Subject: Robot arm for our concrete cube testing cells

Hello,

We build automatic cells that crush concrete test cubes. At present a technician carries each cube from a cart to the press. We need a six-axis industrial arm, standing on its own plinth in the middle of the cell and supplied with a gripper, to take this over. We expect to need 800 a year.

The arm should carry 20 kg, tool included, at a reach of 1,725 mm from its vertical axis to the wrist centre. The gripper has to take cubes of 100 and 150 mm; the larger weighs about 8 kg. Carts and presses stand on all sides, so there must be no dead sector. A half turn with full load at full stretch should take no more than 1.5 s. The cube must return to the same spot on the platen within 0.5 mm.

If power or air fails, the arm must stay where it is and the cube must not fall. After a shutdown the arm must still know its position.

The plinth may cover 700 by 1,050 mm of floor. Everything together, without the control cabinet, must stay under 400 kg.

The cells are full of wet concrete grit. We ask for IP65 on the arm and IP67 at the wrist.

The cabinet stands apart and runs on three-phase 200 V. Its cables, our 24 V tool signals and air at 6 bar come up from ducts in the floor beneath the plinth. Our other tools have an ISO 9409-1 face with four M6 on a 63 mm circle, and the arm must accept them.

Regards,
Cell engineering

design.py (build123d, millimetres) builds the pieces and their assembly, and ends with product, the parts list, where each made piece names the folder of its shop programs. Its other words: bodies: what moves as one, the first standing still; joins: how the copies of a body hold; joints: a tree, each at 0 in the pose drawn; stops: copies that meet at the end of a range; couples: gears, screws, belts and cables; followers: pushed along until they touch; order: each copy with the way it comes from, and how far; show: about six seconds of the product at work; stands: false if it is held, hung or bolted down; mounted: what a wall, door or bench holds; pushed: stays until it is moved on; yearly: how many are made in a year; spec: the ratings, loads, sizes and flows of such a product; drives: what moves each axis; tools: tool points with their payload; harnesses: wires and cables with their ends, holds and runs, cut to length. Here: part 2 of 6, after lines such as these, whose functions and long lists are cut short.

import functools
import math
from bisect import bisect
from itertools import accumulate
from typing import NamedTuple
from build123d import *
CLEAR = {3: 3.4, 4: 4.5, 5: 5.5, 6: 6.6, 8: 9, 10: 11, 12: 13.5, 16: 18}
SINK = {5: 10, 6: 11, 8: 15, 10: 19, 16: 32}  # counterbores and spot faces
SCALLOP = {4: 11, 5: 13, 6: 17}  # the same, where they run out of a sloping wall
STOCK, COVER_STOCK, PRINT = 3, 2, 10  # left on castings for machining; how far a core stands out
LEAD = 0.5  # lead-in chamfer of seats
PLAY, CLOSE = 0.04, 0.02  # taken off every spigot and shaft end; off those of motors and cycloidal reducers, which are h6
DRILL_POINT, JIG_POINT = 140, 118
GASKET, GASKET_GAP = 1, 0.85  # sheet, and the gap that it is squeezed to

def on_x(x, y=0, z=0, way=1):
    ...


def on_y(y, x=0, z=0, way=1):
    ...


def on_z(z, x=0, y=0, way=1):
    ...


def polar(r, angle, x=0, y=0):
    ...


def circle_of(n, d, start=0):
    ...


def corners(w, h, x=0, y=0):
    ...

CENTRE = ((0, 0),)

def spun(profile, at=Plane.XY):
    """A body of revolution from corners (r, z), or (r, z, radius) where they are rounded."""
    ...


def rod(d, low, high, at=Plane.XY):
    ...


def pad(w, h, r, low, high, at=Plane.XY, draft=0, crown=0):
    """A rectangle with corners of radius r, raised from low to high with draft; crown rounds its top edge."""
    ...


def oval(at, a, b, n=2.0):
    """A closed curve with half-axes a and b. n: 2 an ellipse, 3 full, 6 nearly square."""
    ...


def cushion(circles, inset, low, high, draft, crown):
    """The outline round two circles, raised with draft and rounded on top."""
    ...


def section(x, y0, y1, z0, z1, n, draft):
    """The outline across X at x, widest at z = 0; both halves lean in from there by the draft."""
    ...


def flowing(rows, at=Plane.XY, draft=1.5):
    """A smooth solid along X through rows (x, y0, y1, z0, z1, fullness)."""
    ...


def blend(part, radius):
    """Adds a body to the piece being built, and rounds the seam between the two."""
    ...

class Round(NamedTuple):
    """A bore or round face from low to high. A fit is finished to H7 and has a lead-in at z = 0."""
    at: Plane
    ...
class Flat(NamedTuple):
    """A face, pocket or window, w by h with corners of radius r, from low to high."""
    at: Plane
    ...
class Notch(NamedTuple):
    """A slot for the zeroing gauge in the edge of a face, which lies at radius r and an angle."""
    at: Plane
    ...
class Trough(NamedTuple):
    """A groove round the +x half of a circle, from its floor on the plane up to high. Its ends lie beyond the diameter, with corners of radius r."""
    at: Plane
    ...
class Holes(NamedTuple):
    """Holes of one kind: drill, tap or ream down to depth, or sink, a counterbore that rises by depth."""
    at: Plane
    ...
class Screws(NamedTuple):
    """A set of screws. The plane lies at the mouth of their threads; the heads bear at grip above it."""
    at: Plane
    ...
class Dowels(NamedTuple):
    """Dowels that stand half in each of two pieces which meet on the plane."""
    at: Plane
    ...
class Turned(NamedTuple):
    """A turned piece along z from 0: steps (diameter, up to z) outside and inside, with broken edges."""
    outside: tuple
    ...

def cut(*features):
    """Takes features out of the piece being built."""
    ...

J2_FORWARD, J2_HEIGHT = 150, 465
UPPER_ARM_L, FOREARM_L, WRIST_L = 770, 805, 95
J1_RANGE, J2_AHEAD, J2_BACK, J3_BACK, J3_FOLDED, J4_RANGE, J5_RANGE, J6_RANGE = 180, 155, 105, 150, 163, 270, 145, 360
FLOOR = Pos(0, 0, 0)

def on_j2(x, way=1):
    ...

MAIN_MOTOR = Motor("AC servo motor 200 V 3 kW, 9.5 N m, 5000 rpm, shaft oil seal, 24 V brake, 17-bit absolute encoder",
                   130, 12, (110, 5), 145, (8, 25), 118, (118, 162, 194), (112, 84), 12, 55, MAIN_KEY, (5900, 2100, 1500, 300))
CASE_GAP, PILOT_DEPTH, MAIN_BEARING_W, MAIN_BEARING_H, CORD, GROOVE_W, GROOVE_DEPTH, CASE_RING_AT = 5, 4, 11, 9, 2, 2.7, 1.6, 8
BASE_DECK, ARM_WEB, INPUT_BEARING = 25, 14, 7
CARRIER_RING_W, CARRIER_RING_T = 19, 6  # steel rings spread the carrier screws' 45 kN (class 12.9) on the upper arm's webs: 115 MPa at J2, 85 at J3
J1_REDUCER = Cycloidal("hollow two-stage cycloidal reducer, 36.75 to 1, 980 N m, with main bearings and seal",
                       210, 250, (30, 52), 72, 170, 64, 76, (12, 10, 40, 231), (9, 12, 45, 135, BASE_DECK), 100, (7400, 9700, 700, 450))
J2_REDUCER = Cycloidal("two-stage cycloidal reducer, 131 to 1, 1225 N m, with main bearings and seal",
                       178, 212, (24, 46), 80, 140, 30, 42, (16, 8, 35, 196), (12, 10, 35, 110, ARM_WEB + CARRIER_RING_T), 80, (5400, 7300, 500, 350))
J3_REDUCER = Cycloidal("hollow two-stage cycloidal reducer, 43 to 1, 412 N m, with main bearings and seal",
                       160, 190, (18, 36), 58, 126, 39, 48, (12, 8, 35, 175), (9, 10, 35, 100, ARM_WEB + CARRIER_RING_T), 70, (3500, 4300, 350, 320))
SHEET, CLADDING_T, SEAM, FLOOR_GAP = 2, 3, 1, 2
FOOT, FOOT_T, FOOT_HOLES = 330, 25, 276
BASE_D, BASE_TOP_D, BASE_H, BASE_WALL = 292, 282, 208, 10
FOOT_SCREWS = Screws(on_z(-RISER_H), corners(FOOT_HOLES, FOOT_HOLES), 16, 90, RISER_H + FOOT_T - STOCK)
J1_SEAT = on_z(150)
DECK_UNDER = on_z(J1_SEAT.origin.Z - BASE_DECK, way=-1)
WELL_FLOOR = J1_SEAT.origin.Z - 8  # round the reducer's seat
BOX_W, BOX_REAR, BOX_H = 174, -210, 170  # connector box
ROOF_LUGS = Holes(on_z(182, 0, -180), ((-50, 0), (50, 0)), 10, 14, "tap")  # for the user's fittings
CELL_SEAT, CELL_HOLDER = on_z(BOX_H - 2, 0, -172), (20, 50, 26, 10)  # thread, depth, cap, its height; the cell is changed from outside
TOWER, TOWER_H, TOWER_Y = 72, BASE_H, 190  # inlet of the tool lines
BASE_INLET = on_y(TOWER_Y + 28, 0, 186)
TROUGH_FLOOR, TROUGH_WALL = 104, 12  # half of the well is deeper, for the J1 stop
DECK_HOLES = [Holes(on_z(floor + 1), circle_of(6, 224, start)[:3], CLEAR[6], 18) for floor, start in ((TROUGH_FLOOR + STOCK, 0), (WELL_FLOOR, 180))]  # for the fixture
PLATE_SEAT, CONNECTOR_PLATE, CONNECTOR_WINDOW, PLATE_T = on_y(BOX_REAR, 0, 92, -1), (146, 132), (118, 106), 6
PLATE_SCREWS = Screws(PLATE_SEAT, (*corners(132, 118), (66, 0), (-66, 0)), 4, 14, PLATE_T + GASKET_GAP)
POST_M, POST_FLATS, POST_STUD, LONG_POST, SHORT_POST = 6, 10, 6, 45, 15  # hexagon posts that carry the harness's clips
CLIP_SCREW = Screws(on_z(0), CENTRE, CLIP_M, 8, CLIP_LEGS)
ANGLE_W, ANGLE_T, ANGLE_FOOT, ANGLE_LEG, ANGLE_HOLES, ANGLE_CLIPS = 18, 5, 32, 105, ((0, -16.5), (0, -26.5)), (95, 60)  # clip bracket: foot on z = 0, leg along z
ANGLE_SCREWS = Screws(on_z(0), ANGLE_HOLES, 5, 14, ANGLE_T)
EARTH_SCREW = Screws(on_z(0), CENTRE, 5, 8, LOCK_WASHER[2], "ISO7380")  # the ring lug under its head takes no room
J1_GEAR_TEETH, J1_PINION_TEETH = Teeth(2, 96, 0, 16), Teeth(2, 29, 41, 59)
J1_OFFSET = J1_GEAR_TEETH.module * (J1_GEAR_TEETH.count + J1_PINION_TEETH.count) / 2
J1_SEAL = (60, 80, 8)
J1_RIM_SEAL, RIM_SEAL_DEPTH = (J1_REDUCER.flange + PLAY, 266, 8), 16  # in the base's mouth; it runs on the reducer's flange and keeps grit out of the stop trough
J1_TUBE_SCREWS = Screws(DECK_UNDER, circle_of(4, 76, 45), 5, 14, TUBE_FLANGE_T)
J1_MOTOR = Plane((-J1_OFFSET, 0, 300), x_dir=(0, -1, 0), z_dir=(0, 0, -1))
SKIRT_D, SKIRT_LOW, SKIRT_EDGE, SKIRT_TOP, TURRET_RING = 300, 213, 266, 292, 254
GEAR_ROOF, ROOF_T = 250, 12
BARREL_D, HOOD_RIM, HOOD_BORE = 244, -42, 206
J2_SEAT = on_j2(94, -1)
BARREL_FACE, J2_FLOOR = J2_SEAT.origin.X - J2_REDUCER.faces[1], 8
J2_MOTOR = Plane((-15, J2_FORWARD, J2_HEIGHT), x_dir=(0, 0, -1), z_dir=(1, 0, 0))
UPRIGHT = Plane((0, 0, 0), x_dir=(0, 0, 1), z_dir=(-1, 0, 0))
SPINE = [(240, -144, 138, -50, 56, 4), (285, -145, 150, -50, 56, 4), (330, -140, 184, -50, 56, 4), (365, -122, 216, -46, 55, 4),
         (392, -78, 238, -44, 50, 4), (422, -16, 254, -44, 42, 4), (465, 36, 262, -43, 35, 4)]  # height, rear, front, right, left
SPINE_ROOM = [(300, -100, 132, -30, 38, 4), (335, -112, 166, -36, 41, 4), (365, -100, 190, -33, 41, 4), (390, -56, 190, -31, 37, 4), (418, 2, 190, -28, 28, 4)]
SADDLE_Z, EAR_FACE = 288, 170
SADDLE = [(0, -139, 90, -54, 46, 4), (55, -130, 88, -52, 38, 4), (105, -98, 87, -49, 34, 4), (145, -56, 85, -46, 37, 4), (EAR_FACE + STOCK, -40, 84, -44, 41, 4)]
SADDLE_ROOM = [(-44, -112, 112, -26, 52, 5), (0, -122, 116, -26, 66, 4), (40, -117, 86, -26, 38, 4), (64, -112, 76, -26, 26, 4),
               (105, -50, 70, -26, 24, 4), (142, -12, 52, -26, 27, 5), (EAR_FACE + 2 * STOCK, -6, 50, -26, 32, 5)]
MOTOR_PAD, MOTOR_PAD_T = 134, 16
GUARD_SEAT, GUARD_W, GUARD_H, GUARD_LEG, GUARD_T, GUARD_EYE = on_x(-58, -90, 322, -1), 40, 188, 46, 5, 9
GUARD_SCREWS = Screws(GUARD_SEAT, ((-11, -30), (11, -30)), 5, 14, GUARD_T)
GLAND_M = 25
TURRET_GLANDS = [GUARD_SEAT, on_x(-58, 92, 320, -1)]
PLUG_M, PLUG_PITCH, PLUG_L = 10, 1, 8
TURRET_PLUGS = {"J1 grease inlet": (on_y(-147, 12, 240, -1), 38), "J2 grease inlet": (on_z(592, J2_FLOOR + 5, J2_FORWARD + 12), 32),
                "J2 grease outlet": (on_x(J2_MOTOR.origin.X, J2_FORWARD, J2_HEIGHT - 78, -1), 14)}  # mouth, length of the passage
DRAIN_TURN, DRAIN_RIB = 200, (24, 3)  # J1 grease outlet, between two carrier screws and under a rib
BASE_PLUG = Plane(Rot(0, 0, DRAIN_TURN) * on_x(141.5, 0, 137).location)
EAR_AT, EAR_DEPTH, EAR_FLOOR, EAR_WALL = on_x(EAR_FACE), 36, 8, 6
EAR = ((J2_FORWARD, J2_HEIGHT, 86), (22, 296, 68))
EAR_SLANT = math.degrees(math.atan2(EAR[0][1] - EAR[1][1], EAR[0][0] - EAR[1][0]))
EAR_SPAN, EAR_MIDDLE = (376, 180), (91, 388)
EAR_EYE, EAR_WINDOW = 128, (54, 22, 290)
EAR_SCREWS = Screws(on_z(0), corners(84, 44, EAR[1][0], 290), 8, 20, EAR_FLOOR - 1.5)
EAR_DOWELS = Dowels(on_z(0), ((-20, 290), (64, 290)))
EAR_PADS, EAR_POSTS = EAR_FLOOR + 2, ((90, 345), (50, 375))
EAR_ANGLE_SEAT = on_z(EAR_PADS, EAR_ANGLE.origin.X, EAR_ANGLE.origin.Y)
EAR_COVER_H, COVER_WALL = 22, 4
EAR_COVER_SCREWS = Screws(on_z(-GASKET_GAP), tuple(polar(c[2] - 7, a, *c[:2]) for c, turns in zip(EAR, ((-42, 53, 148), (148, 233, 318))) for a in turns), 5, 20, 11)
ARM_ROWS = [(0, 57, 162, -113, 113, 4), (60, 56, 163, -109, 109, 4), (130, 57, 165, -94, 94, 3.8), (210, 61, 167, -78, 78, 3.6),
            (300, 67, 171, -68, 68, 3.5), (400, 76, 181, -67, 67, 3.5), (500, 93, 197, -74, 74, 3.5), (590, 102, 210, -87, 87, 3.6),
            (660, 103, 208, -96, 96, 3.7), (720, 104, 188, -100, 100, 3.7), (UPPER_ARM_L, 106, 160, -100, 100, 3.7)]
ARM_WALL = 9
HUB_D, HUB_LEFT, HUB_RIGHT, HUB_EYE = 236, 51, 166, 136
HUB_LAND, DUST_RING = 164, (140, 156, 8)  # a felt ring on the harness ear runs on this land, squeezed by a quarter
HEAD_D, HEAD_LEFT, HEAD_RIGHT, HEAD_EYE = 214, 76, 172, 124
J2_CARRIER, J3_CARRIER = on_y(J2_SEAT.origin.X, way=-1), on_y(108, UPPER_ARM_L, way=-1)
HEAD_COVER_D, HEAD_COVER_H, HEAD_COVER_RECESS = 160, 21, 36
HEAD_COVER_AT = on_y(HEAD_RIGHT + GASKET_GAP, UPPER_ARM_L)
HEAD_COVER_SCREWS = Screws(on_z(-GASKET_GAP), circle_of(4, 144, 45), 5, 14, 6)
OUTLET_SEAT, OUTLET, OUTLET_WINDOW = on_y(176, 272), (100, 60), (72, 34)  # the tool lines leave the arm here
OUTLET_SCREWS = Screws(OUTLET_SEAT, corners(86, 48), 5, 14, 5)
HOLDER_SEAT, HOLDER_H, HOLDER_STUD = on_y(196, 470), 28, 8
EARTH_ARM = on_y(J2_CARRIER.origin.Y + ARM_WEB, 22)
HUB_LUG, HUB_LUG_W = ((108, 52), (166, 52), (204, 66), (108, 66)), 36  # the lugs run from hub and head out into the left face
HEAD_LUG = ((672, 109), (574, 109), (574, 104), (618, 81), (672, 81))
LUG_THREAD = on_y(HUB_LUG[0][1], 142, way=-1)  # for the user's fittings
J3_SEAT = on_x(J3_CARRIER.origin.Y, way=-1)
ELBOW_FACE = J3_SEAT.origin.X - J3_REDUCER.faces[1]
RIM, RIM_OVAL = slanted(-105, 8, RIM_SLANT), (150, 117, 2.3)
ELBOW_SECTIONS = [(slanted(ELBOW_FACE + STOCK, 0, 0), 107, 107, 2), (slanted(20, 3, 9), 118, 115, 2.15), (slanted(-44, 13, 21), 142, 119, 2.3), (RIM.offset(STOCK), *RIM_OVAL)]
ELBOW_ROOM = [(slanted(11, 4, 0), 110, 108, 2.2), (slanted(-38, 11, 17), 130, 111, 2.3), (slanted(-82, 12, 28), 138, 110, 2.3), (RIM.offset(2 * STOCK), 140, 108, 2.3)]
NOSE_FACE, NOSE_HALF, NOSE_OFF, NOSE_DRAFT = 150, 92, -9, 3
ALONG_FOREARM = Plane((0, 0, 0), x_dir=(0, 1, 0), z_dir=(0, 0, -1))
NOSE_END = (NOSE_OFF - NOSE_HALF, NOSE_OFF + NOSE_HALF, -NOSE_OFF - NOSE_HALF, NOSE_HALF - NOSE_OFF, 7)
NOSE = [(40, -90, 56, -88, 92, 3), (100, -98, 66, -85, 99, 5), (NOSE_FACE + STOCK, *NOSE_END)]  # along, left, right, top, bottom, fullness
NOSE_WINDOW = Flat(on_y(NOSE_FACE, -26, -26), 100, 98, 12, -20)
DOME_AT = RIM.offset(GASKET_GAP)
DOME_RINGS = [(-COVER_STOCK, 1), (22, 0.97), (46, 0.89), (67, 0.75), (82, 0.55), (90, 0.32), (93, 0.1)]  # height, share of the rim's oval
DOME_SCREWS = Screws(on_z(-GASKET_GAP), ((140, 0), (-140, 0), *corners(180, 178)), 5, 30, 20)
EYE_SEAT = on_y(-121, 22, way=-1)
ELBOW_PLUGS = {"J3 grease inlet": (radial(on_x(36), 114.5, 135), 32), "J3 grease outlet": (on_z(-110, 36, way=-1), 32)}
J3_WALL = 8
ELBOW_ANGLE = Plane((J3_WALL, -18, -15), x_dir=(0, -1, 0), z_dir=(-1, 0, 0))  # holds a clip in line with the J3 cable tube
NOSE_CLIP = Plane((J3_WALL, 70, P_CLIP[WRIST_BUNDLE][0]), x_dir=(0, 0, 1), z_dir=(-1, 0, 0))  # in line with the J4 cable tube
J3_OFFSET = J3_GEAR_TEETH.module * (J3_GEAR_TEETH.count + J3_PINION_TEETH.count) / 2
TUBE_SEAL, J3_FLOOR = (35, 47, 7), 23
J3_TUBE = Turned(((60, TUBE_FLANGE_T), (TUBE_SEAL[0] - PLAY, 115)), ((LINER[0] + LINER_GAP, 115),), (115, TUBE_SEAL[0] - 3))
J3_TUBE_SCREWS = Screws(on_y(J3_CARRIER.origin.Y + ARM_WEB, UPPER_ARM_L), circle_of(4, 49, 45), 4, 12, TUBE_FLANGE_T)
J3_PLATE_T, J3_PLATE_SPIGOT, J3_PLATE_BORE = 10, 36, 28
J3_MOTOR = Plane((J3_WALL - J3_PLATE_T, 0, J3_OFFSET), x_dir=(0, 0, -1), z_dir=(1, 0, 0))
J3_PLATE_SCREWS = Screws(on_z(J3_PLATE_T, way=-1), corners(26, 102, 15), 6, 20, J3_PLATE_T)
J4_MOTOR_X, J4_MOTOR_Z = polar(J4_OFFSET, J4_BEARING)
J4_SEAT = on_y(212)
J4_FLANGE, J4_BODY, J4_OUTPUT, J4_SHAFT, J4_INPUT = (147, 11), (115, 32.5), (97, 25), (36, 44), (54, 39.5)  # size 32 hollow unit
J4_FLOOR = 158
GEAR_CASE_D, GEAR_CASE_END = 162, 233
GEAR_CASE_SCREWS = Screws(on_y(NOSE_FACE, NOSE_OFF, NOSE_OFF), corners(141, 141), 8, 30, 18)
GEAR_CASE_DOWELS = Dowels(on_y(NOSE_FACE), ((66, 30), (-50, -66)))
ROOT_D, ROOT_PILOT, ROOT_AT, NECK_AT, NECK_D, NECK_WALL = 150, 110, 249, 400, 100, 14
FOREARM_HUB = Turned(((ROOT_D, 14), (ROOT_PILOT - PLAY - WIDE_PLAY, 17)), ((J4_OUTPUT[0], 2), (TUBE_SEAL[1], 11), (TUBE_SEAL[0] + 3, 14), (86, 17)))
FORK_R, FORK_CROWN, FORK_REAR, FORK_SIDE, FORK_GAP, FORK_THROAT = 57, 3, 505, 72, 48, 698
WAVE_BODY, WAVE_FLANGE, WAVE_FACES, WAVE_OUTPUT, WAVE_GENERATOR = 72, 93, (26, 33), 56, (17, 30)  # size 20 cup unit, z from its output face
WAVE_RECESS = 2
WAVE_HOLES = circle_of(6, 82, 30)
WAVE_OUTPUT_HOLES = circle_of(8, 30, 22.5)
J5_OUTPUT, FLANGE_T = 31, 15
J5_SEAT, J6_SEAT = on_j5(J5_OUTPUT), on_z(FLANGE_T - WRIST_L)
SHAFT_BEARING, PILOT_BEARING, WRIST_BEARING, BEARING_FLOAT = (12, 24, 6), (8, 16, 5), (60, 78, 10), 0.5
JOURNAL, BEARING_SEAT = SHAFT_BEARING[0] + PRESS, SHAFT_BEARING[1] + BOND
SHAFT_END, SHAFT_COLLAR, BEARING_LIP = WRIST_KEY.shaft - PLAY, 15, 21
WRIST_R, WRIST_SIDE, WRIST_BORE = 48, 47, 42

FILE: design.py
J6_SLEEVE = Turned(((WAVE_OUTPUT - PLAY, 2 * WAVE_RECESS), (36 - PLAY, 22)), ((BEARING_SEAT, 7 + BEARING_FLOAT), (BEARING_LIP, 16), (BEARING_SEAT, 22)))
J6_SHAFT = Turned(((SHAFT_END, 13), (SHAFT_COLLAR, 15), (JOURNAL, 36), (SHAFT_END, 50.5)))
J6_UNIT_SCREWS = Screws(on_z(J6_SEAT.origin.Z + WAVE_FACES[1], way=-1), WAVE_HOLES, 5, 14, WAVE_FACES[1] - WAVE_FACES[0])
TOOL_FLANGE = Turned(((80 - PLAY, FLANGE_T + WAVE_RECESS),), ((40, 11), (12, FLANGE_T), (WAVE_OUTPUT, FLANGE_T + WAVE_RECESS)))  # ISO 9409-1-63-4-M6
FLANGE_SCREWS = Screws(on_z(0, way=-1), WAVE_OUTPUT_HOLES, 5, 10, 4)
TOOL_CIRCLE = 63

# ---------------------------------------------------------------- gripper: z from the tool face
ADAPTER, ADAPTER_T, ADAPTER_SPIGOT = (80, 130), 12, 5
ADAPTER_SCREWS = Screws(on_z(0), circle_of(4, TOOL_CIRCLE, 45), 6, 14, 5)
HOSE_SEAT, HOSE_BORE, HOSE_CLAMP_H = on_y(-ADAPTER[1] / 2, -16, ADAPTER_T / 2, -1), 10, 11
ADAPTER_DOWEL = Dowels(on_z(0), circle_of(1, TOOL_CIRCLE))
GRIPPER, GRIPPER_FOOT = (78, 104, 92), 8
GRIPPER_SCREWS = Screws(on_z(ADAPTER_T), corners(56, 116), 6, 18, GRIPPER_FOOT)
PISTON_D, PISTON_ROD, PISTON_L, PISTON_END, PISTON_Z = 40, 16, 20, 31, 58
PISTONS = ((-22, PISTON_Z - 22), (22, PISTON_Z + 22))  # of one jaw
RACK_D, RACK_AT = 6, on_x(0, 3.5, PISTON_Z)
CHECK_VALVE_AT, CHECK_VALVE = on_y(-GRIPPER[1] / 2, 24, PISTON_Z - 6, -1), (24, 48, 12)  # flanged over the gripper's two ports
CHECK_VALVE_SCREWS = Screws(CHECK_VALVE_AT, ((0, -19), (0, 19)), 4, 18, CHECK_VALVE[2])
AIR_PORTS, SWITCH_PORT = [on_x(-6, y, CHECK_VALVE[2] + 6, -1) for y in (8, -8)], on_z(ADAPTER_T + GRIPPER[2] - 22, -22, -GRIPPER[1] / 2 - 12, -1)
JAW_OPEN, JAW_T, JAW_H, JAW_STROKE = 82, 12, 72, 43
FINGER_W, FINGER_T, FINGER_TOP, FINGER_L = 56, 12, 24, 205
FINGER_SCREWS = Screws(on_x(JAW_OPEN + JAW_T, 0, PISTON_Z), corners(36, 44), 6, 14, 5.5)
PAD, PAD_T, PAD_SUNK = (44, 70), 6, 2
PAD_AT = on_x(JAW_OPEN + JAW_T + PAD_SUNK, 0, FINGER_TOP + FINGER_L - 41, -1)

# ---------------------------------------------------------------- valve box: z from its underside
BOX_AT, VALVE_BOX, BOX_LIP = on_z(124, -25, 56), (204, 204, 70), (160, 24)  # set to the left, so that it clears the upper arm by 5 through all of J3
BOX_SCREWS = Screws(on_z(0, 15, -1), corners(104, 134), 6, 12, SHEET)
LID_SCREWS = Screws(on_x(VALVE_BOX[0] / 2 - SHEET, 0, 15), ((-60, 0), (60, 0)), 4, 6, SHEET, "ISO7380")
BOX_INLET, BOX_OUTLET = on_y(-VALVE_BOX[1] / 2, -2, 34, -1), on_y(VALVE_BOX[1] / 2, -45, 34)
VALVE_AT, VALVE = on_z(SHEET, -25, 0), (130, 24, 31)
VALVE_SCREWS = Screws(VALVE_AT, ((-26, 0), (26, 0)), 4, 35, VALVE[2])
STRIP_AT, STRIP, STRIP_PITCH = on_z(SHEET, 68, 0), (48, 20, 16), 8
STRIP_SCREWS = Screws(STRIP_AT, ((-16, 0), (16, 0)), 3, 20, STRIP[2])
CLINCH_NUT, CLINCH_SHANK, CLINCH_BITE = {3: (4.2, 6.3, 1.5), 4: (5.4, 7.9, 2)}, 1.4, 0.04  # hole, body, height
VALVE_PORTS = [on_y(-23, 12, 20, -1), on_y(23, -14, 20), on_y(23, 2, 20), on_y(22, 52, 18)]  # supply, two outlets, coil socket
LARGE_FITTING, SMALL_FITTING, GLAND = (32, 41, 33, 34), (25, 30, 22, 28), (GLAND_M, 30, 17, 24)  # thread, across flats, bore, length
FITTING_THREAD, FITTING_PITCH, LOCK_NUT_T = 10, 1.5, 5

# ---------------------------------------------------------------- end stops, each a little beyond the controller's range
OVERRUN, BUFFER_OVERRUN = 2, 0.5
# The buffers of J1 and J2 and the pads of J3 are polyurethane of 70 Shore D. It bears 30 MPa, and takes 13 J/cm3 when crushed by 40%, at 65 MPa; it is then renewed.
# J1: a tooth under the reducer's case drags a slider along the base's trough until that meets a buffer, which allows more than a whole turn.
# Peak torque gives 21 kN, 28 MPa on a buffer; 810 J at full speed and reach give 12 J/cm3 and 48 kN, 270 MPa between tooth and slider.
# The slider is welded to a ring that turns on the deck's rim, under the case; under load it leans on the trough's wall.
J1_TRACK, TRACK_GAP, J1_TOOTH_W, J1_TOOTH_H, J1_EAR_T, J1_STRIKER_HALF = (106, 126.7), 0.3, 42, 32, 11, 50
STOP_RING, STOP_RING_AT = (180, 2 * J1_TRACK[0], 3), J1_SEAT.offset(1)  # seat, diameter, thickness
SLIDER_TURN, SLIDER_HALF, SLIDER_H, SLIDER_LIFT = 60, 32, 53.5, 0.5
J1_TROUGH = Trough(Plane(Rot(0, 0, SLIDER_TURN) * Pos(0, 0, TROUGH_FLOOR)), 96, J1_TRACK[1] + TRACK_GAP, J1_TOOTH_W / 2, 46)  # wider than the buffers, which bulge
J1_BUFFER_HALF, J1_BUFFER_H = (90 - 2 * SLIDER_HALF - OVERRUN) / 2, 36
J1_BUFFER_SCREW = Screws(on_z(0), (polar(116, 14),), 6, 45, J1_BUFFER_H)
J1_BUFFER_SEATS = [Plane(J1_TROUGH.at.location * Rot(0, 0, 90 - J1_BUFFER_HALF)), Plane(J1_TROUGH.at.offset(J1_BUFFER_H).location * Rot(180, 0, 90 - J1_BUFFER_HALF))]
J1_BUFFER_SCREWS = J1_BUFFER_SCREW._replace(at=on_z(TROUGH_FLOOR), points=tuple(tuple(seat.from_local_coords(J1_BUFFER_SCREW.points[0]))[:2] for seat in J1_BUFFER_SEATS))
J1_STRIKER_AT = Plane(Rot(0, 0, SLIDER_TURN + 180) * on_z(J1_REDUCER.faces[0], way=-1).location)
J1_CASE_HOLES = J1_REDUCER.case_screws.points
J1_CASE_SCREWS = J1_REDUCER.case_screws._replace(points=J1_CASE_HOLES[:2] + J1_CASE_HOLES[6:])
J1_STRIKER_SCREWS = J1_CASE_SCREWS._replace(points=J1_CASE_HOLES[2:6], length=50, grip=J1_CASE_SCREWS.grip + J1_EAR_T)  # they grip 27 kN, and shear at 160
# J2: the upper arm's back and front meet two buffers that stand in wells of the turret. The saddle is hollowed for the arm's overrun,
# and the arm's wall is thickened inside where each buffer strikes it
BUFFER, BUFFER_STUD = (40, 60), (8, 10)
BUFFER_WELL, BUFFER_WALL = 52, 8  # the wells are wider than the buffers, which bulge
BUFFER_SEATS = [Plane(Pos(108, -40, 272) * Rot(7, 0, 0)), Plane(Pos(98, 90, 245) * Rot(-54, 0, 0))]
ARM_WAY_AT, ARM_WAY = Plane(Pos(114, -60, 300) * Rot(14, 0, 0)), (100, 80, 34, 110)  # on its floor; width, height, corner, half length
STRIKES, STRIKE_PAD = [Plane(Pos(228, 114, -75) * Rot(0, -7, 0)), Plane(Pos(168, 112, 85) * Rot(0, 191, 0))], (120, 80, 23)  # on the arm; foot, top, thickness
# J3: a padded fin on the elbow's nose meets either side of the lug under the upper arm's head. Its foot lies in a slot, which takes the blow off the screws.
# The pads stand close behind the range, so that the folding forearm is caught before a belt cover reaches the upper arm's hub.
J3_STRIKER_FOOT, J3_FIN_T, STOP_PAD = (38, 56, 8), 12, (38, 19, 28)
J3_SLOT_PLAY = 0.1  # taken off the foot's width
J3_FIN_RELIEF = 6  # fin and pads clear the blend at the head's root
NOSE_SIDE, NOSE_PAD_W = NOSE_OFF + NOSE_HALF - 2, 84
J3_STRIKER_AT, J3_LUG_SPAN = on_x(NOSE_SIDE - J3_STRIKER_FOOT[2], 130), (98, 150)
J3_STRIKER_SCREWS = Screws(on_z(0), corners(20, 40), 6, 16, 4.5, "ISO7380")
STOP_PAD_SCREW = Screws(on_z(0), CENTRE, 5, 12, 6.5, "ISO7380")
STOP_PAD_SEATS = [on_y(side * J3_FIN_T / 2, 0, J3_STRIKER_FOOT[2] + STOP_PAD[1] / 2, side) for side in (1, -1)]

# ---------------------------------------------------------------- zeroing: the flat key of a gauge enters the notches on both sides of a joint
# only with the turret ahead, the upper arm upright, the forearm level and the tool pointing down. Their flanks lie along the joint's axis,
# so 0.04 of play is one minute of arc at J1
ZERO_NOTCHES = {
    "J1": (Notch(on_z(BASE_H), BASE_TOP_D / 2 + 1, 0), Notch(on_z(SKIRT_LOW + 2, way=-1), SKIRT_D / 2, 0)),
    "J2": (Notch(on_j2(BARREL_FACE), BARREL_D / 2 - 3, 0), Notch(on_y(HUB_LEFT, way=-1), HUB_D / 2, 90)),
    "J3": (Notch(on_y(HEAD_LEFT, UPPER_ARM_L, way=-1), HEAD_D / 2, -90), Notch(on_x(ELBOW_FACE), HEAD_D / 2, 180)),
    "J4": (Notch(on_y(GEAR_CASE_END), GEAR_CASE_D / 2 - 4, -90), Notch(on_z(FOREARM_HUB.outside[0][1]), ROOT_D / 2, -90, 14.5)),
    "J5": (Notch(on_z(FORK_R + 2, 0, FOREARM_L), -FORK_GAP - 4, 0), Notch(on_x(-WRIST_SIDE, way=-1), WRIST_R, -90)),
    "J6": (Notch(J6_UNIT_SCREWS.at, WAVE_FLANGE / 2, -60), Notch(on_z(TOOL_FLANGE.length), TOOL_FLANGE.outside[0][0] / 2, 60))}


# ================================================================ castings: outer body, cored room, machined features
def plug_holes(plugs):
    """A thread and a passage for each grease plug, whose top lies on the plane, just under the skin."""
    return {name: Holes(at.offset(5), CENTRE, PLUG_M, PLUG_L + 7, "tap", PLUG_PITCH, passage) for name, (at, passage) in plugs.items()}


def post_hole(at, point=(0, 0), depth=POST_STUD + 2):
    return Holes(at, (point,), POST_M, depth, "tap")


def casting(body, room, cuts):
    with BuildPart() as piece:
        add(body)
        add(room, mode=Mode.SUBTRACT)
        cut(*cuts.values())
    return piece.part


@functools.cache
def base_body():
    deck = J1_SEAT.origin.Z
    with BuildPart() as base:
        add(spun([(0, -STOCK), (BASE_D / 2, -STOCK), (BASE_TOP_D / 2, BASE_H, 3), (0, BASE_H)]))
        blend(pad(FOOT, FOOT, 27, -STOCK, FOOT_T, draft=2, crown=3), 5)
        blend(pad(BOX_W, 140, 14, -STOCK, BOX_H, on_z(0, 0, BOX_REAR + 63), draft=1.5, crown=6), 6)
        blend(pad(TOWER - 6, 80, 14, -STOCK, 124, on_z(0, 0, TOWER_Y - 30), draft=1.5, crown=6), 5)  # tunnel to the inlet tower
        blend(pad(TOWER, TOWER, 14, -STOCK, TOWER_H, on_z(0, 0, TOWER_Y), draft=1.2, crown=6), 5)
        for x, y in ROOF_LUGS.points:
            blend(pad(40, 44, 9, -20, 0, on_z(ROOF_LUGS.at.origin.Z, x, ROOF_LUGS.at.origin.Y), draft=6, crown=3), 3)
        inner, boss = BASE_TOP_D / 2 - BASE_WALL, J1_REDUCER.carrier / 2 + 8
        add(spun([(0, deck + 6), (boss, deck + 6), (boss + 2, WELL_FLOOR, 4), (inner - 2, WELL_FLOOR, 5), (inner, BASE_H + 1), (0, BASE_H + 1)]), mode=Mode.SUBTRACT)
        add(J1_TROUGH.grown(-STOCK).solids(draft=1.2), mode=Mode.SUBTRACT)
        add(Rot(0, 0, DRAIN_TURN) * pad(inner - boss + 8, DRAIN_RIB[0], 2, -0.5, DRAIN_RIB[1], on_z(WELL_FLOOR, (inner + boss) / 2), draft=1.5))
    return base.part


@functools.cache
def base_room():
    under = DECK_UNDER.origin.Z - STOCK
    with BuildPart() as room:
        add(spun([(0, -2 * STOCK), (BASE_D / 2 - 12, -2 * STOCK), (BASE_D / 2 - 16, under + 8, 10), (94, under + 8, 5), (88, under, 5),
                  (J1_SEAL[0] / 2 - STOCK, under), (J1_SEAL[0] / 2 - STOCK - 1, under + 40), (0, under + 40)]))
        add(pad(BOX_W - 26, 120, 8, -2 * STOCK, 118, on_z(0, 0, BOX_REAR + 76), draft=1.5, crown=6))
        add(pad(BOX_W - 24, 54, 8, -2 * STOCK, BOX_H - 12, on_z(0, 0, BOX_REAR + 37), draft=1.2, crown=4))
        add(pad(TOWER - 30, 100, 10, -2 * STOCK, 112, on_z(0, 0, TOWER_Y - 40), draft=1.5, crown=6))
        add(pad(TOWER - 20, TOWER - 24, 12, -2 * STOCK, TOWER_H - 7, on_z(0, 0, TOWER_Y), draft=1.2, crown=6))
        add(J1_TROUGH.grown(TROUGH_WALL).solids(draft=1), mode=Mode.SUBTRACT)
    return room.part


BASE_CUTS = {
    "Fixture holes in the trough": DECK_HOLES[0],
    "Fixture holes in the well": DECK_HOLES[1],
    "Fixture holes in the foot": Holes(on_z(FOOT_T + 1), corners(300, 200), CLEAR[6], FOOT_T + STOCK + 2),
    "Feet": Flat(on_z(0, way=-1), FOOT + 10, 470),
    "Deck underside": Round(DECK_UNDER, 164),
    "Tube bore": Round(DECK_UNDER, J1_SEAL[0], -BASE_DECK - 7, fit=True),
    "Tube screws": J1_TUBE_SCREWS.tapped(),
    **plug_holes({"J1 grease outlet": (BASE_PLUG, 0)}),
    "J1 grease step": Holes(BASE_PLUG.offset(-PLUG_L - 3), CENTRE, PLUG_M - PLUG_PITCH, 13, point=JIG_POINT),
    "J1 grease passage": Holes(BASE_PLUG.offset(-23), CENTRE, 8, 79, point=JIG_POINT),
    "Deck": Round(J1_SEAT.offset(PILOT_DEPTH), 196),
    "Stop ring seat": Round(STOP_RING_AT, STOP_RING[1], high=STOP_RING[2], spigot=STOP_RING[0]),
    "Reducer pilot": Round(J1_SEAT.offset(PILOT_DEPTH), J1_REDUCER.carrier, -PILOT_DEPTH, fit=True),
    "Gallery": Round(J1_SEAT, J1_REDUCER.bore + 2, -17, 1),  # gathers the spent grease round the cable tube
    "Gallery notch": Round(on_z(J1_SEAT.origin.Z, *polar(37, DRAIN_TURN)), 18, -19, 1),
    "Carrier screws": J1_REDUCER.carrier_screws.on(J1_SEAT).clear(from_below=True),
    "Carrier dowel slot": J1_REDUCER.dowel.on(J1_SEAT).slots(),
    "Foot spot faces": FOOT_SCREWS.sunk(5),
    "Foot holes": Holes(on_z(0, way=-1), FOOT_SCREWS.points, CLEAR[16], FOOT_T + 1),
    "Roof lugs": ROOF_LUGS,
    "Cell holder seat": Round(CELL_SEAT, CELL_HOLDER[2] + 4),
    "Cell holder thread": Holes(CELL_SEAT, CENTRE, CELL_HOLDER[0], 15, "tap", FITTING_PITCH),
    "Zero notch": ZERO_NOTCHES["J1"][0],
    "Rim seal seat": Round(on_z(BASE_H), J1_RIM_SEAL[1], -RIM_SEAL_DEPTH),
    "Stop trough": J1_TROUGH,
    "Buffer screws": J1_BUFFER_SCREWS.tapped(through=TROUGH_WALL),
    "Plate seat": Flat(PLATE_SEAT, BOX_W + 20, CONNECTOR_PLATE[1] + 4, high=9),
    "Window": Flat(PLATE_SEAT, *CONNECTOR_WINDOW, low=-18),
    "Plate screws": PLATE_SCREWS.tapped(),
    "Inlet face": Round(BASE_INLET, 50),
    "Inlet thread": Holes(BASE_INLET, CENTRE, LARGE_FITTING[0], 14, "tap", 1.5),
}


def make_base():
    return casting(base_body(), base_room(), BASE_CUTS)


def arm_way(wall=0):
    """The room that the upper arm takes in the saddle while it crushes the rear buffer, grown by a wall."""
    w, h, r, half = ARM_WAY
    return ARM_WAY_AT.location * pad(w + 2 * wall, h + 2 * wall, r + wall, -half, half, on_y(0, 0, h / 2))


@functools.cache
def turret_body():
    low, top, half = J1_SEAT.origin.Z + J1_REDUCER.faces[1] - STOCK, J1_MOTOR.origin.Z + STOCK, MOTOR_PAD / 2
    with BuildPart() as turret:
        add(flowing(SPINE, UPRIGHT))
        add(spun([(0, HOOD_RIM), (BARREL_D / 2 - 5, HOOD_RIM, 5), (BARREL_D / 2, 0), (BARREL_D / 2 - 3, BARREL_FACE + STOCK), (0, BARREL_FACE + STOCK)], on_j2(0)))
        blend(spun([(0, low), (TURRET_RING / 2, low), (TURRET_RING / 2, SKIRT_LOW - 2, 2), (SKIRT_D / 2, SKIRT_LOW + 2, 3), (SKIRT_D / 2, SKIRT_EDGE, 16),
                    (112, SKIRT_TOP, 20), (0, SKIRT_TOP + 3)], Plane.XY.rotated((0, 0, 90))), 14)
        blend(flowing(SADDLE, on_z(SADDLE_Z), draft=0), 12)
        blend(pad(MOTOR_PAD + 8, MOTOR_PAD_T + STOCK + 8, 7, 0, J1_OFFSET + half - 30, on_x(-30, 0, top - 10, -1), draft=1.2), 6)  # J1 motor's pad
        blend(pad(104, 74, 26, 0, 88, on_x(-J1_OFFSET + 42, 0, 254, -1), draft=1.5, crown=16), 5)  # bulge over the J1 pinion
        add(pad(GUARD_W + 6, 70, 10, 0, 50, on_x(GUARD_SEAT.origin.X + 50, GUARD_SEAT.origin.Y, 331, -1), draft=2))
        add(boss(TURRET_GLANDS[1], 34, 14, 0))
        add([spun([(0, 0), (BUFFER_WELL / 2, 0, 3), (BUFFER_WELL / 2 + 2, BUFFER[1]), (0, BUFFER[1])], seat) for seat in BUFFER_SEATS], mode=Mode.SUBTRACT)
        add(arm_way(), mode=Mode.SUBTRACT)
        add(pad(44, 30, 10, 0, 44, on_x(0, J2_FORWARD + 12, 581), draft=3, crown=4))  # lug for the J2 grease inlet
        add(pad(44, 30, 10, 0, 16, on_x(0, J2_FORWARD + 12, 581, -1), draft=3, crown=6))
        floor = J2_MOTOR.origin.X - STOCK
        add(spun([(0, HOOD_RIM - 20), (HOOD_BORE / 2 + 2, HOOD_RIM - 20), (HOOD_BORE / 2 - 1, floor, 6), (0, floor)], on_j2(0)), mode=Mode.SUBTRACT)
    return turret.part

@functools.cache
def turret_room():
    gear, tube, case = J1_REDUCER.body / 2 - STOCK, J1_SEAL[0] / 2 - 1, J2_REDUCER.body / 2 - STOCK
    with BuildPart() as room:
        add(flowing(SPINE_ROOM, UPRIGHT))
        add(rod(BARREL_D - 18, -60, 60, on_j2(0)), mode=Mode.SUBTRACT)
        add(Solid.make_loft([on_z(SADDLE_Z) * section(*row, 0) for row in SADDLE_ROOM], ruled=True))
        add([rod(BUFFER_WELL + 2 * BUFFER_WALL, -20, BUFFER[1], BUFFER_SEATS[0]), arm_way(BUFFER_WALL)], mode=Mode.SUBTRACT)  # the rear buffer stands on solid iron
        add(spun([(0, 190), (gear, 190), (gear - 1, GEAR_ROOF - STOCK, 4), (tube, GEAR_ROOF - STOCK), (tube, 280), (0, 280)]))
        add([rod(J1_PINION_TEETH.tip - 4, 230, 290, on_z(0, -J1_OFFSET)), pad(44, 40, 4, 231, GEAR_ROOF - 4, on_z(0, 22 - J1_OFFSET))])
        add(spun([(0, J2_FLOOR + STOCK), (case - 1, J2_FLOOR + STOCK, 4), (case, BARREL_FACE + 2 * STOCK), (0, BARREL_FACE + 2 * STOCK)], on_j2(0)))
    return room.part


J1_CASE_FACE = J1_REDUCER.case_screws.on(J1_SEAT).at
TURRET_CUTS = {
    "Skirt fixture holes": Holes(on_z(SKIRT_LOW - 1, way=-1), (*corners(150, 234)[1:3], (60, -125), (-105, 91), (-105, -91)), CLEAR[6], 65),
    "J1 case face": Round(J1_CASE_FACE, TURRET_RING + 6),
    "J1 case bore": Round(J1_CASE_FACE, J1_REDUCER.body, -23, fit=True),
    "Gear room": Round(on_z(GEAR_ROOF, way=-1), J1_GEAR_TEETH.tip + 10, high=28),
    "J1 seal seat": Round(on_z(GEAR_ROOF, way=-1), J1_SEAL[1], -J1_SEAL[2] - 0.5, fit=True),
    "Tube way": Round(on_z(GEAR_ROOF, way=-1), J1_SEAL[0] + 4, -ROOF_T - 2),
    "J1 case screws": J1_REDUCER.case_screws.on(J1_SEAT).tapped(),
    "J1 motor face": Flat(on_z(J1_MOTOR.origin.Z, -J1_OFFSET - 7), MOTOR_PAD + 10.5, MOTOR_PAD + 20, high=9),
    "J1 motor pilot": Round(on_z(J1_MOTOR.origin.Z, -J1_OFFSET), MAIN_MOTOR.pilot[0], -6, fit=True),
    "Pinion pocket": Round(on_z(J1_MOTOR.origin.Z, -J1_OFFSET), J1_PINION_TEETH.tip + 6, -73),
    "J1 motor screws": MAIN_MOTOR.screws.on(J1_MOTOR).tapped(through=MOTOR_PAD_T + 3),
    **{f"Buffer thread {k}": Holes(seat, CENTRE, BUFFER_STUD[0], BUFFER_STUD[1] + 4, "tap") for k, seat in enumerate(BUFFER_SEATS, 1)},
    "Zero notch J1": ZERO_NOTCHES["J1"][1],
    "Zero notch J2": ZERO_NOTCHES["J2"][0],
    "J2 case face": Round(on_j2(BARREL_FACE), BARREL_D - 2),
    "J2 case bore": Round(on_j2(BARREL_FACE), J2_REDUCER.body, J2_FLOOR - BARREL_FACE, fit=True),
    "J2 motor pilot": Round(on_j2(J2_FLOOR), MAIN_MOTOR.pilot[0], J2_MOTOR.origin.X - J2_FLOOR - STOCK - 1, fit=True),  # in one clamping with the case bore
    "J2 case screws": J2_REDUCER.case_screws.on(J2_SEAT).tapped(),
    "Ear face": Round(on_x(EAR_FACE, EAR[1][0], SADDLE_Z), 150),
    "Ear screws": EAR_SCREWS.on(EAR_AT).tapped(),
    "Ear dowels": EAR_DOWELS.on(EAR_AT).below(),
    "J2 motor face": Round(on_j2(J2_MOTOR.origin.X, -1), 184),
    "J2 motor lead-in": Round(on_j2(J2_MOTOR.origin.X, -1), MAIN_MOTOR.pilot[0], -LEAD, fit=True),
    "J2 motor screws": MAIN_MOTOR.screws.on(J2_MOTOR).tapped(),
    "Guard screws": GUARD_SCREWS.tapped(),
    "Rear gland": Holes(GUARD_SEAT, CENTRE, GLAND_M, 12, "tap", 1.5, 24),
    "Front gland": Holes(TURRET_GLANDS[1], CENTRE, GLAND_M, 13, "tap", 1.5, 16),
    **plug_holes(TURRET_PLUGS),
}


def make_turret():
    return casting(turret_body(), turret_room(), TURRET_CUTS)


def bosses(screws, d, low, high):
    """Drafted bosses, d across at the joint face, that widen toward high."""
    return [spun([(0, low), (d / 2, low), (d / 2 + abs(high - low) * 0.045, high), (0, high)], on_z(0, x, y)) for x, y in screws.points]


def cover_room(hollow, screws, top):
    with BuildPart() as room:
        add(hollow)
        add(bosses(screws, SCALLOP[screws.m] + 3, -PRINT - 1, top), mode=Mode.SUBTRACT)
    return room.part


def cover_cuts(screws, w, h, at=on_z(0, way=-1)):
    return {"Joint face": Flat(at, w + 10, h + 10), "Screw holes": screws.clear(from_below=True), "Counterbores": screws.sunk(40, SCALLOP)}


def from_ear_rim(*sizes):
    rim = on_z(EAR_DEPTH, way=-1)
    mirrored = tuple((x, -y, r) for x, y, r in EAR)
    return rim.location * cushion(mirrored, *sizes)


def ear_body():
    return from_ear_rim(0, -COVER_STOCK, EAR_DEPTH + COVER_STOCK, 1.5, 5)


def ear_room():
    with BuildPart() as room:
        add(from_ear_rim(EAR_WALL, -PRINT, EAR_DEPTH - EAR_FLOOR, 2, 4))
        add(bosses(EAR_COVER_SCREWS, 12.5, EAR_DEPTH + PRINT + 1, 0), mode=Mode.SUBTRACT)
        add([*[boss(on_z(EAR_PADS, *p), 14, 4, COVER_STOCK) for p in EAR_POSTS], boss(EAR_CUTS["Bracket pad"].at, ANGLE_FOOT, 4, COVER_STOCK)], mode=Mode.SUBTRACT)
        add(spun([(0, -PRINT), (EAR_EYE / 2 - 4, -PRINT), (EAR_EYE / 2 - 2, EAR_FLOOR + 1), (0, EAR_FLOOR + 1)], on_z(0, *EAR[0][:2])))
    return room.part


def ear_face(z, way):
    return Plane((*EAR_MIDDLE, z), x_dir=(*polar(1, EAR_SLANT), 0), z_dir=(0, 0, way))


EAR_CUTS = {
    "Back": Flat(ear_face(0, -1), *EAR_SPAN),
    "Eye": Round(on_z(0, *EAR[0][:2], -1), EAR_EYE, -EAR_FLOOR - 1, fit=True),
    "Window": Round(on_z(0, *EAR_WINDOW[1:], -1), EAR_WINDOW[0], -EAR_PADS - COVER_STOCK - 1, fit=True),
    "Screw holes": EAR_SCREWS.clear(from_below=True, more=2),
    **EAR_DOWELS.turned_over().hole_and_slot(depth=EAR_FLOOR + 1),
    "Rim": Flat(ear_face(EAR_DEPTH, 1), *EAR_SPAN),
    "Spot faces": EAR_SCREWS.sunk(EAR_DEPTH),
    "Bracket pad": Round(Plane(EAR_ANGLE_SEAT.location * Pos(0, -ANGLE_FOOT / 2 - 1)), ANGLE_FOOT + 6),
    "Bracket screws": ANGLE_SCREWS.on(EAR_ANGLE_SEAT).tapped(through=EAR_PADS),
    "Post pads": Holes(on_z(EAR_PADS), EAR_POSTS, SINK[10], STOCK, "sink"),
    "Post threads": Holes(on_z(EAR_PADS), EAR_POSTS, POST_M, EAR_PADS + 2.5, "tap"),
    "Cover screws": EAR_COVER_SCREWS.on(on_z(EAR_DEPTH + GASKET_GAP)).tapped(),
}


def make_harness_ear():
    return casting(ear_body(), ear_room(), EAR_CUTS)


def ear_cover_body():
    return cushion(EAR, 0, -COVER_STOCK, EAR_COVER_H, 4, 15)


def ear_cover_room():
    return cover_room(cushion(EAR, COVER_WALL + 1, -PRINT, EAR_COVER_H - COVER_WALL, 3, 11), EAR_COVER_SCREWS, EAR_COVER_H)


EAR_COVER_CUTS = cover_cuts(EAR_COVER_SCREWS, *EAR_SPAN, ear_face(0, -1))


def make_ear_cover():
    return casting(ear_cover_body(), ear_cover_room(), EAR_COVER_CUTS)


def boss(at, d, depth, stock=STOCK, draft=12):
    """A cast pad under the plane, d across, that spreads into the wall below it."""
    return spun([(0, stock), (d / 2, stock), (d / 2 + (depth + stock) * math.tan(math.radians(draft)), -depth), (0, -depth)], at)


def ridge(outline, width, draft):
    """An outline on the parting plane, raised to both sides with draft."""
    with BuildPart() as raised:
        with BuildSketch():
            Polygon(*outline, align=None)
        extrude(amount=width / 2, both=True, taper=draft)
    return raised.part


def j3_lug():
    """The stop lug under the head fills the angle that the forearm never reaches, and tapers toward the hub."""
    inset, tip = J3_FIN_T / 2 + STOP_PAD[2], HEAD_LUG[1][0] - UPPER_ARM_L
    front, rear = [[Vector(r, side * inset).rotate(Axis.Z, side * (reach + BUFFER_OVERRUN)) for r in J3_LUG_SPAN] for side, reach in ((1, J3_FOLDED), (-1, J3_BACK))]
    with BuildPart() as lug:
        with BuildSketch(on_y(HEAD_RIGHT, UPPER_ARM_L, way=-1)):
            Polygon(*front, (tip + 2, 5), (tip + 2, -12), *rear[::-1], align=None)
        extrude(amount=HEAD_RIGHT - HEAD_LEFT)
        add(ridge(HEAD_LUG, HEAD_D / 2, 1.5), mode=Mode.INTERSECT)
    return lug.part


@functools.cache
def arm_body():
    with BuildPart() as arm:
        add(flowing(ARM_ROWS, draft=2.5))
        blend(spun([(0, HUB_LEFT - STOCK), (HUB_D / 2, HUB_LEFT - STOCK), (HUB_D / 2, HUB_RIGHT - 1, 28), (0, HUB_RIGHT + 3)], on_y(0)), 10)
        blend(spun([(0, HEAD_LEFT - STOCK), (HEAD_D / 2, HEAD_LEFT - STOCK), (HEAD_D / 2, 148, 50), (HEAD_COVER_D / 2 - 1, HEAD_RIGHT + STOCK),
                  (0, HEAD_RIGHT + STOCK)], on_y(0, UPPER_ARM_L)), 16)
        blend(pad(OUTLET[0] + 14, OUTLET[1] + 14, 16, -18, STOCK, OUTLET_SEAT, draft=15), 8)
        add([boss(HOLDER_SEAT, 22, 10), j3_lug(), ridge(HUB_LUG, HUB_LUG_W, 3)])
    return arm.part


@functools.cache
def arm_room():
    j2, j3 = J2_CARRIER.origin.Y, J3_CARRIER.origin.Y
    hub, head = on_y(0), on_y(0, UPPER_ARM_L)
    with BuildPart() as room:
        add(flowing([(s, y0 + ARM_WALL, y1 - ARM_WALL, z0 + ARM_WALL, z1 - ARM_WALL, n) for s, y0, y1, z0, z1, n in ARM_ROWS[:-1]]))
        add([rod(HUB_D + 2, 0, j2 + ARM_WEB + STOCK + 1, hub), rod(HEAD_D + 2, 0, j3 + ARM_WEB + STOCK + 1, head)], mode=Mode.SUBTRACT)  # the two webs
        add(rod(HEAD_COVER_D + 22, HEAD_RIGHT - ARM_WALL, 230, head), mode=Mode.SUBTRACT)  # the wall under the head cover
        add(rod(HEAD_COVER_D - 1, HEAD_RIGHT + STOCK, HEAD_RIGHT + HEAD_COVER_RECESS, head))  # the cover's recess is cored, so that this wall is cast even
        foot, top, thick = STRIKE_PAD
        add([spun([(0, 0), (foot / 2, 0), (top / 2, thick, 30), (0, thick)], strike) for strike in STRIKES], mode=Mode.SUBTRACT)
        for at, web, wide, right, eye in ((hub, j2, HUB_D / 2 - 11, HUB_RIGHT, HUB_EYE), (head, j3, HEAD_D / 2 - 18, HEAD_RIGHT, HEAD_EYE)):
            floor = web + ARM_WEB + STOCK
            add(spun([(0, floor), (wide, floor, 6), (wide, right - 11, 18), (eye / 2, right - 11), (eye / 2, right + 8), (0, right + 8)], at))
        for at, web, reducer, left in ((hub, j2, J2_REDUCER, HUB_LEFT), (head, j3, J3_REDUCER, HEAD_LEFT)):
            add(spun([(0, left - 8), (reducer.flange / 2, left - 8), (reducer.flange / 2 - 1, web - PILOT_DEPTH - 2, 4), (0, web - PILOT_DEPTH - 2)], at))
    return room.part


def hub_cuts(name, reducer, seat, left, d):
    along, web = seat.origin.X, seat.origin.Y
    count, _, _, circle, _ = reducer.carrier_set
    fixture = circle_of(count, circle)[2::3 if count > 9 else 5]  # between the carrier's screws
    return {
        f"{name} skirt": Round(on_y(left, along, way=-1), d + 30),
        f"{name} recess": Round(seat.offset(PILOT_DEPTH), reducer.flange + 6, high=web - left),
        f"{name} pilot": Round(seat.offset(PILOT_DEPTH), reducer.carrier, -PILOT_DEPTH, fit=True),
        f"{name} carrier screws": reducer.carrier_screws.on(seat).clear(from_below=True),
        f"{name} dowel slot": reducer.dowel.on(seat).slots(),
        f"{name} fixture holes": Holes(seat.offset(7), fixture, CLEAR[6], ARM_WEB + 12),
        f"{name} fixture recesses": Holes(seat.offset(7), fixture, SINK[8], 10.5, point=JIG_POINT),
        f"{name} inner fixture recesses": Holes(on_y(web + ARM_WEB + 4, along), tuple((x, -y) for x, y in fixture), SINK[8], 9, point=JIG_POINT),
        f"{name} ring seat": Round(on_y(web + ARM_WEB, along), circle + CARRIER_RING_W + 2),
    }


ARM_CUTS = {
    "Cover seat": Round(on_y(HEAD_RIGHT, UPPER_ARM_L), HEAD_COVER_D + 3, high=HEAD_COVER_RECESS),
    **hub_cuts("J2", J2_REDUCER, J2_CARRIER, HUB_LEFT, HUB_D),
    **hub_cuts("J3", J3_REDUCER, J3_CARRIER, HEAD_LEFT, HEAD_D),
    "Cover screws": HEAD_COVER_SCREWS.on(HEAD_COVER_AT).tapped(through=11),
    "Lug face": Flat(on_y(HEAD_LUG[-1][1] + STOCK, UPPER_ARM_L - HEAD_D / 2 - 31, -16, -1), 60, 90),
    "Tube seat": Round(J3_TUBE_SCREWS.at, J3_TUBE.outside[0][0] + 4),
    "Tube bore": Round(J3_TUBE_SCREWS.at, TUBE_SEAL[0], -ARM_WEB - 1, fit=True),
    "Tube screws": Holes(J3_CARRIER, J3_TUBE_SCREWS.points, J3_TUBE_SCREWS.m, ARM_WEB + 2, "tap"),
    "Outlet face": Flat(OUTLET_SEAT, OUTLET[0] + 16, OUTLET[1] + 16),
    "Outlet window": Flat(OUTLET_SEAT, *OUTLET_WINDOW, low=-22),
    "Outlet screws": OUTLET_SCREWS.tapped(),
    "Dust ring land": Round(on_y(HUB_LAND), DUST_RING[1] + 6),
    "Earth thread": EARTH_SCREW.on(EARTH_ARM).tapped(),
    "Holder pad": Round(HOLDER_SEAT, 26),
    "Holder thread": post_hole(HOLDER_SEAT, depth=HOLDER_STUD + 2),
    "Lug thread": Holes(LUG_THREAD, CENTRE, 8, 8, "tap"),
    "Zero notch J2": ZERO_NOTCHES["J2"][1],
    "Zero notch J3": ZERO_NOTCHES["J3"][0],
}


def make_upper_arm():
    return casting(arm_body(), arm_room(), ARM_CUTS)


def head_cover_body():
    r = HEAD_COVER_D / 2
    return spun([(0, -COVER_STOCK), (r, -COVER_STOCK), (r - 0.5, 5, 4), (r - 20, HEAD_COVER_H - 3, 40), (0, HEAD_COVER_H)])


def head_cover_room():
    r = HEAD_COVER_D / 2
    return cover_room(spun([(0, -PRINT), (r - 5.5, -PRINT), (r - 6.5, 3.5, 3), (r - 21, HEAD_COVER_H - 7, 30), (0, HEAD_COVER_H - COVER_WALL)]), HEAD_COVER_SCREWS, HEAD_COVER_H)


HEAD_COVER_CUTS = cover_cuts(HEAD_COVER_SCREWS, HEAD_COVER_D, HEAD_COVER_D)


def make_head_cover():
    return casting(head_cover_body(), head_cover_room(), HEAD_COVER_CUTS)


@functools.cache
def elbow_body():
    with BuildPart() as elbow:
        add(Solid.make_loft([oval(Plane(at.location * Rot(0, 0, 90)), high, wide, n) for at, wide, high, n in ELBOW_SECTIONS]))
        blend(flowing(NOSE, ALONG_FOREARM, NOSE_DRAFT), 5)
        add([boss(Plane(place), 20, 48 if place.position.Y > 0 else 20, draft=6) for place in BOX_SCREWS.on(BOX_AT).tapped().places(FLOOR)])
        add(boss(EYE_SEAT, 31, 12, 0, 25))
        with BuildSketch(on_z(0, NOSE_SIDE + STOCK - 13, J3_STRIKER_AT.origin.Y + 2.5)):  # pad for the J3 striker
            RectangleRounded(26, J3_STRIKER_FOOT[0] + 1, 2)
        extrude(amount=NOSE_PAD_W / 2, both=True, taper=1.5)
    return elbow.part


@functools.cache
def elbow_room():
    with BuildPart() as room:
        add(Solid.make_loft([oval(*row) for row in ELBOW_ROOM]))
        add(pad(106, 150, 27, 30, NOSE_FACE - 15, on_y(0, -39, -7), crown=8))
        add(pad(126, 136, 34, 98, NOSE_FACE - 16, on_y(0, -8, -10), crown=8))
        add(pad(NOSE_WINDOW.w - 2 * STOCK, NOSE_WINDOW.h - 2 * STOCK, 12, -30, 2 * STOCK, NOSE_WINDOW.at))
        add(spun([(0, J3_WALL - STOCK), (86, J3_WALL - STOCK), (92, 14), (0, 14)], on_x(0)), mode=Mode.SUBTRACT)  # pad for the J3 motor plate
        for x, y in DOME_SCREWS.points:
            add(spun([(0, 10), (8, 10), (9, -17, 5), (0, -22)], Plane(RIM.location * Pos(x, y))), mode=Mode.SUBTRACT)
    return room.part


ELBOW_CUTS = {
    "Fixture rest": Flat(on_x(NOSE_SIDE), 320, 220),
    "J3 case face": Round(on_x(ELBOW_FACE), HEAD_D + 10),
    "J3 case bore": Round(on_x(ELBOW_FACE), J3_REDUCER.body, -24, fit=True),
    "Gear room": Round(on_x(J3_FLOOR), J3_REDUCER.body - 2, high=27),
    "Seal seat": Round(on_x(J3_FLOOR), TUBE_SEAL[1], -TUBE_SEAL[2] - 0.5, fit=True),
    "Tube way": Round(on_x(J3_FLOOR), TUBE_SEAL[0] + 3, J3_WALL - J3_FLOOR - STOCK - 1),
    "Fixture holes": Holes(on_x(ELBOW_FACE + STOCK), tuple(polar(100, a) for a in (30, 120, 150, 210, 240, 330)), CLEAR[6], 66),  # stoppers close them
    "J3 case screws": J3_REDUCER.case_screws.on(J3_SEAT).tapped(),
    "Striker slot": Flat(Plane(J3_STRIKER_AT.location * Pos(3, 0)), J3_STRIKER_FOOT[0] + 26, J3_STRIKER_FOOT[1], high=J3_STRIKER_FOOT[2] + 1),
    "Striker screws": J3_STRIKER_SCREWS.on(J3_STRIKER_AT).tapped(),
    "Zero notch": ZERO_NOTCHES["J3"][1],
    "Motor plate face": Round(on_x(J3_WALL, way=-1), 180),
    "Motor plate pilot": Round(on_x(J3_WALL, 0, J3_OFFSET, -1), J3_PLATE_SPIGOT, J3_WALL - J3_FLOOR - 1, fit=True),
    "Motor plate screws": J3_PLATE_SCREWS.on(J3_MOTOR).tapped(),
    "Bracket screws": ANGLE_SCREWS.on(ELBOW_ANGLE).tapped(),
    "Clip screw": CLIP_SCREW.on(NOSE_CLIP).tapped(),
    "Nose face": Flat(on_y(NOSE_FACE, NOSE_OFF, NOSE_OFF), 2 * NOSE_HALF + 8, 2 * NOSE_HALF + 8),
    "Nose window": NOSE_WINDOW,
    "Gear case screws": GEAR_CASE_SCREWS.tapped(),
    "Gear case dowels": GEAR_CASE_DOWELS.below(),
    "Eye bolt thread": Holes(EYE_SEAT, CENTRE, 12, 23.5, "tap"),
    "Box pads": Flat(BOX_SCREWS.on(BOX_AT).at, 150, 170),
    "Box screws": BOX_SCREWS.on(BOX_AT).tapped(),
    **plug_holes(ELBOW_PLUGS),
    "Rim": Flat(RIM, 2 * RIM_OVAL[0] + 10, 2 * RIM_OVAL[1] + 10),
    "Dome screws": DOME_SCREWS.on(DOME_AT).tapped(),
}


def j3_room():
    r = J3_REDUCER.body / 2 - STOCK
    return spun([(0, J3_FLOOR + STOCK), (r - 2, J3_FLOOR + STOCK, 4), (r, ELBOW_FACE + 2 * STOCK), (0, ELBOW_FACE + 2 * STOCK)], on_x(0))


def make_elbow_housing():
    return casting(elbow_body(), [elbow_room(), j3_room()], ELBOW_CUTS)


def dome_body():
    a, b, n = RIM_OVAL
    return Solid.make_loft([oval(on_z(z), a * share, b * share, n) for z, share in DOME_RINGS])


def dome_room():
    (a, b, n), top, wall = RIM_OVAL, DOME_RINGS[-1][0], COVER_WALL + 1
    hollow = Solid.make_loft([oval(on_z(z * (1 - wall / top)), (a - wall) * share, (b - wall) * share, n) for z, share in [(-PRINT, 1.005), *DOME_RINGS[1:]]])
    return cover_room(hollow, DOME_SCREWS, top)


DOME_CUTS = cover_cuts(DOME_SCREWS, 2 * RIM_OVAL[0], 2 * RIM_OVAL[1])


def make_elbow_dome():
    return casting(dome_body(), dome_room(), DOME_CUTS)


def gear_case_body():
    r, (left, right, top, bottom, n) = GEAR_CASE_D / 2, NOSE_END
    square = [ALONG_FOREARM * section(y, left + k, right - k, top + k, bottom - k, n, NOSE_DRAFT) for y, k in ((NOSE_FACE - STOCK, 0), (174, 1))]
    return Solid.make_loft([*square, oval(on_y(208, -1, -1), r - 2, r - 2, 2.1), oval(on_y(GEAR_CASE_END + STOCK), r - 4, r - 4, 2)], ruled=True)


def gear_case_room():
    bore, seat, back, front = J4_BODY[0] / 2 - STOCK, J4_SEAT.origin.Y, NOSE_FACE - PRINT, GEAR_CASE_END + PRINT
    with BuildPart() as room:
        add(spun([(0, back), (12.5, back), (13, J4_FLOOR + STOCK), (33, J4_FLOOR + STOCK, 3), (34, seat - 30), (bore - 2, seat - 30, 5), (bore, seat + STOCK),
                  (69, seat + STOCK, 3), (68, front), (0, front)], on_y(0)))
        add(spun([(0, back), (19, back), (18, NOSE_FACE + 24, 3), (0, NOSE_FACE + 24)], on_y(0, J4_MOTOR_X, J4_MOTOR_Z)))
    return room.part
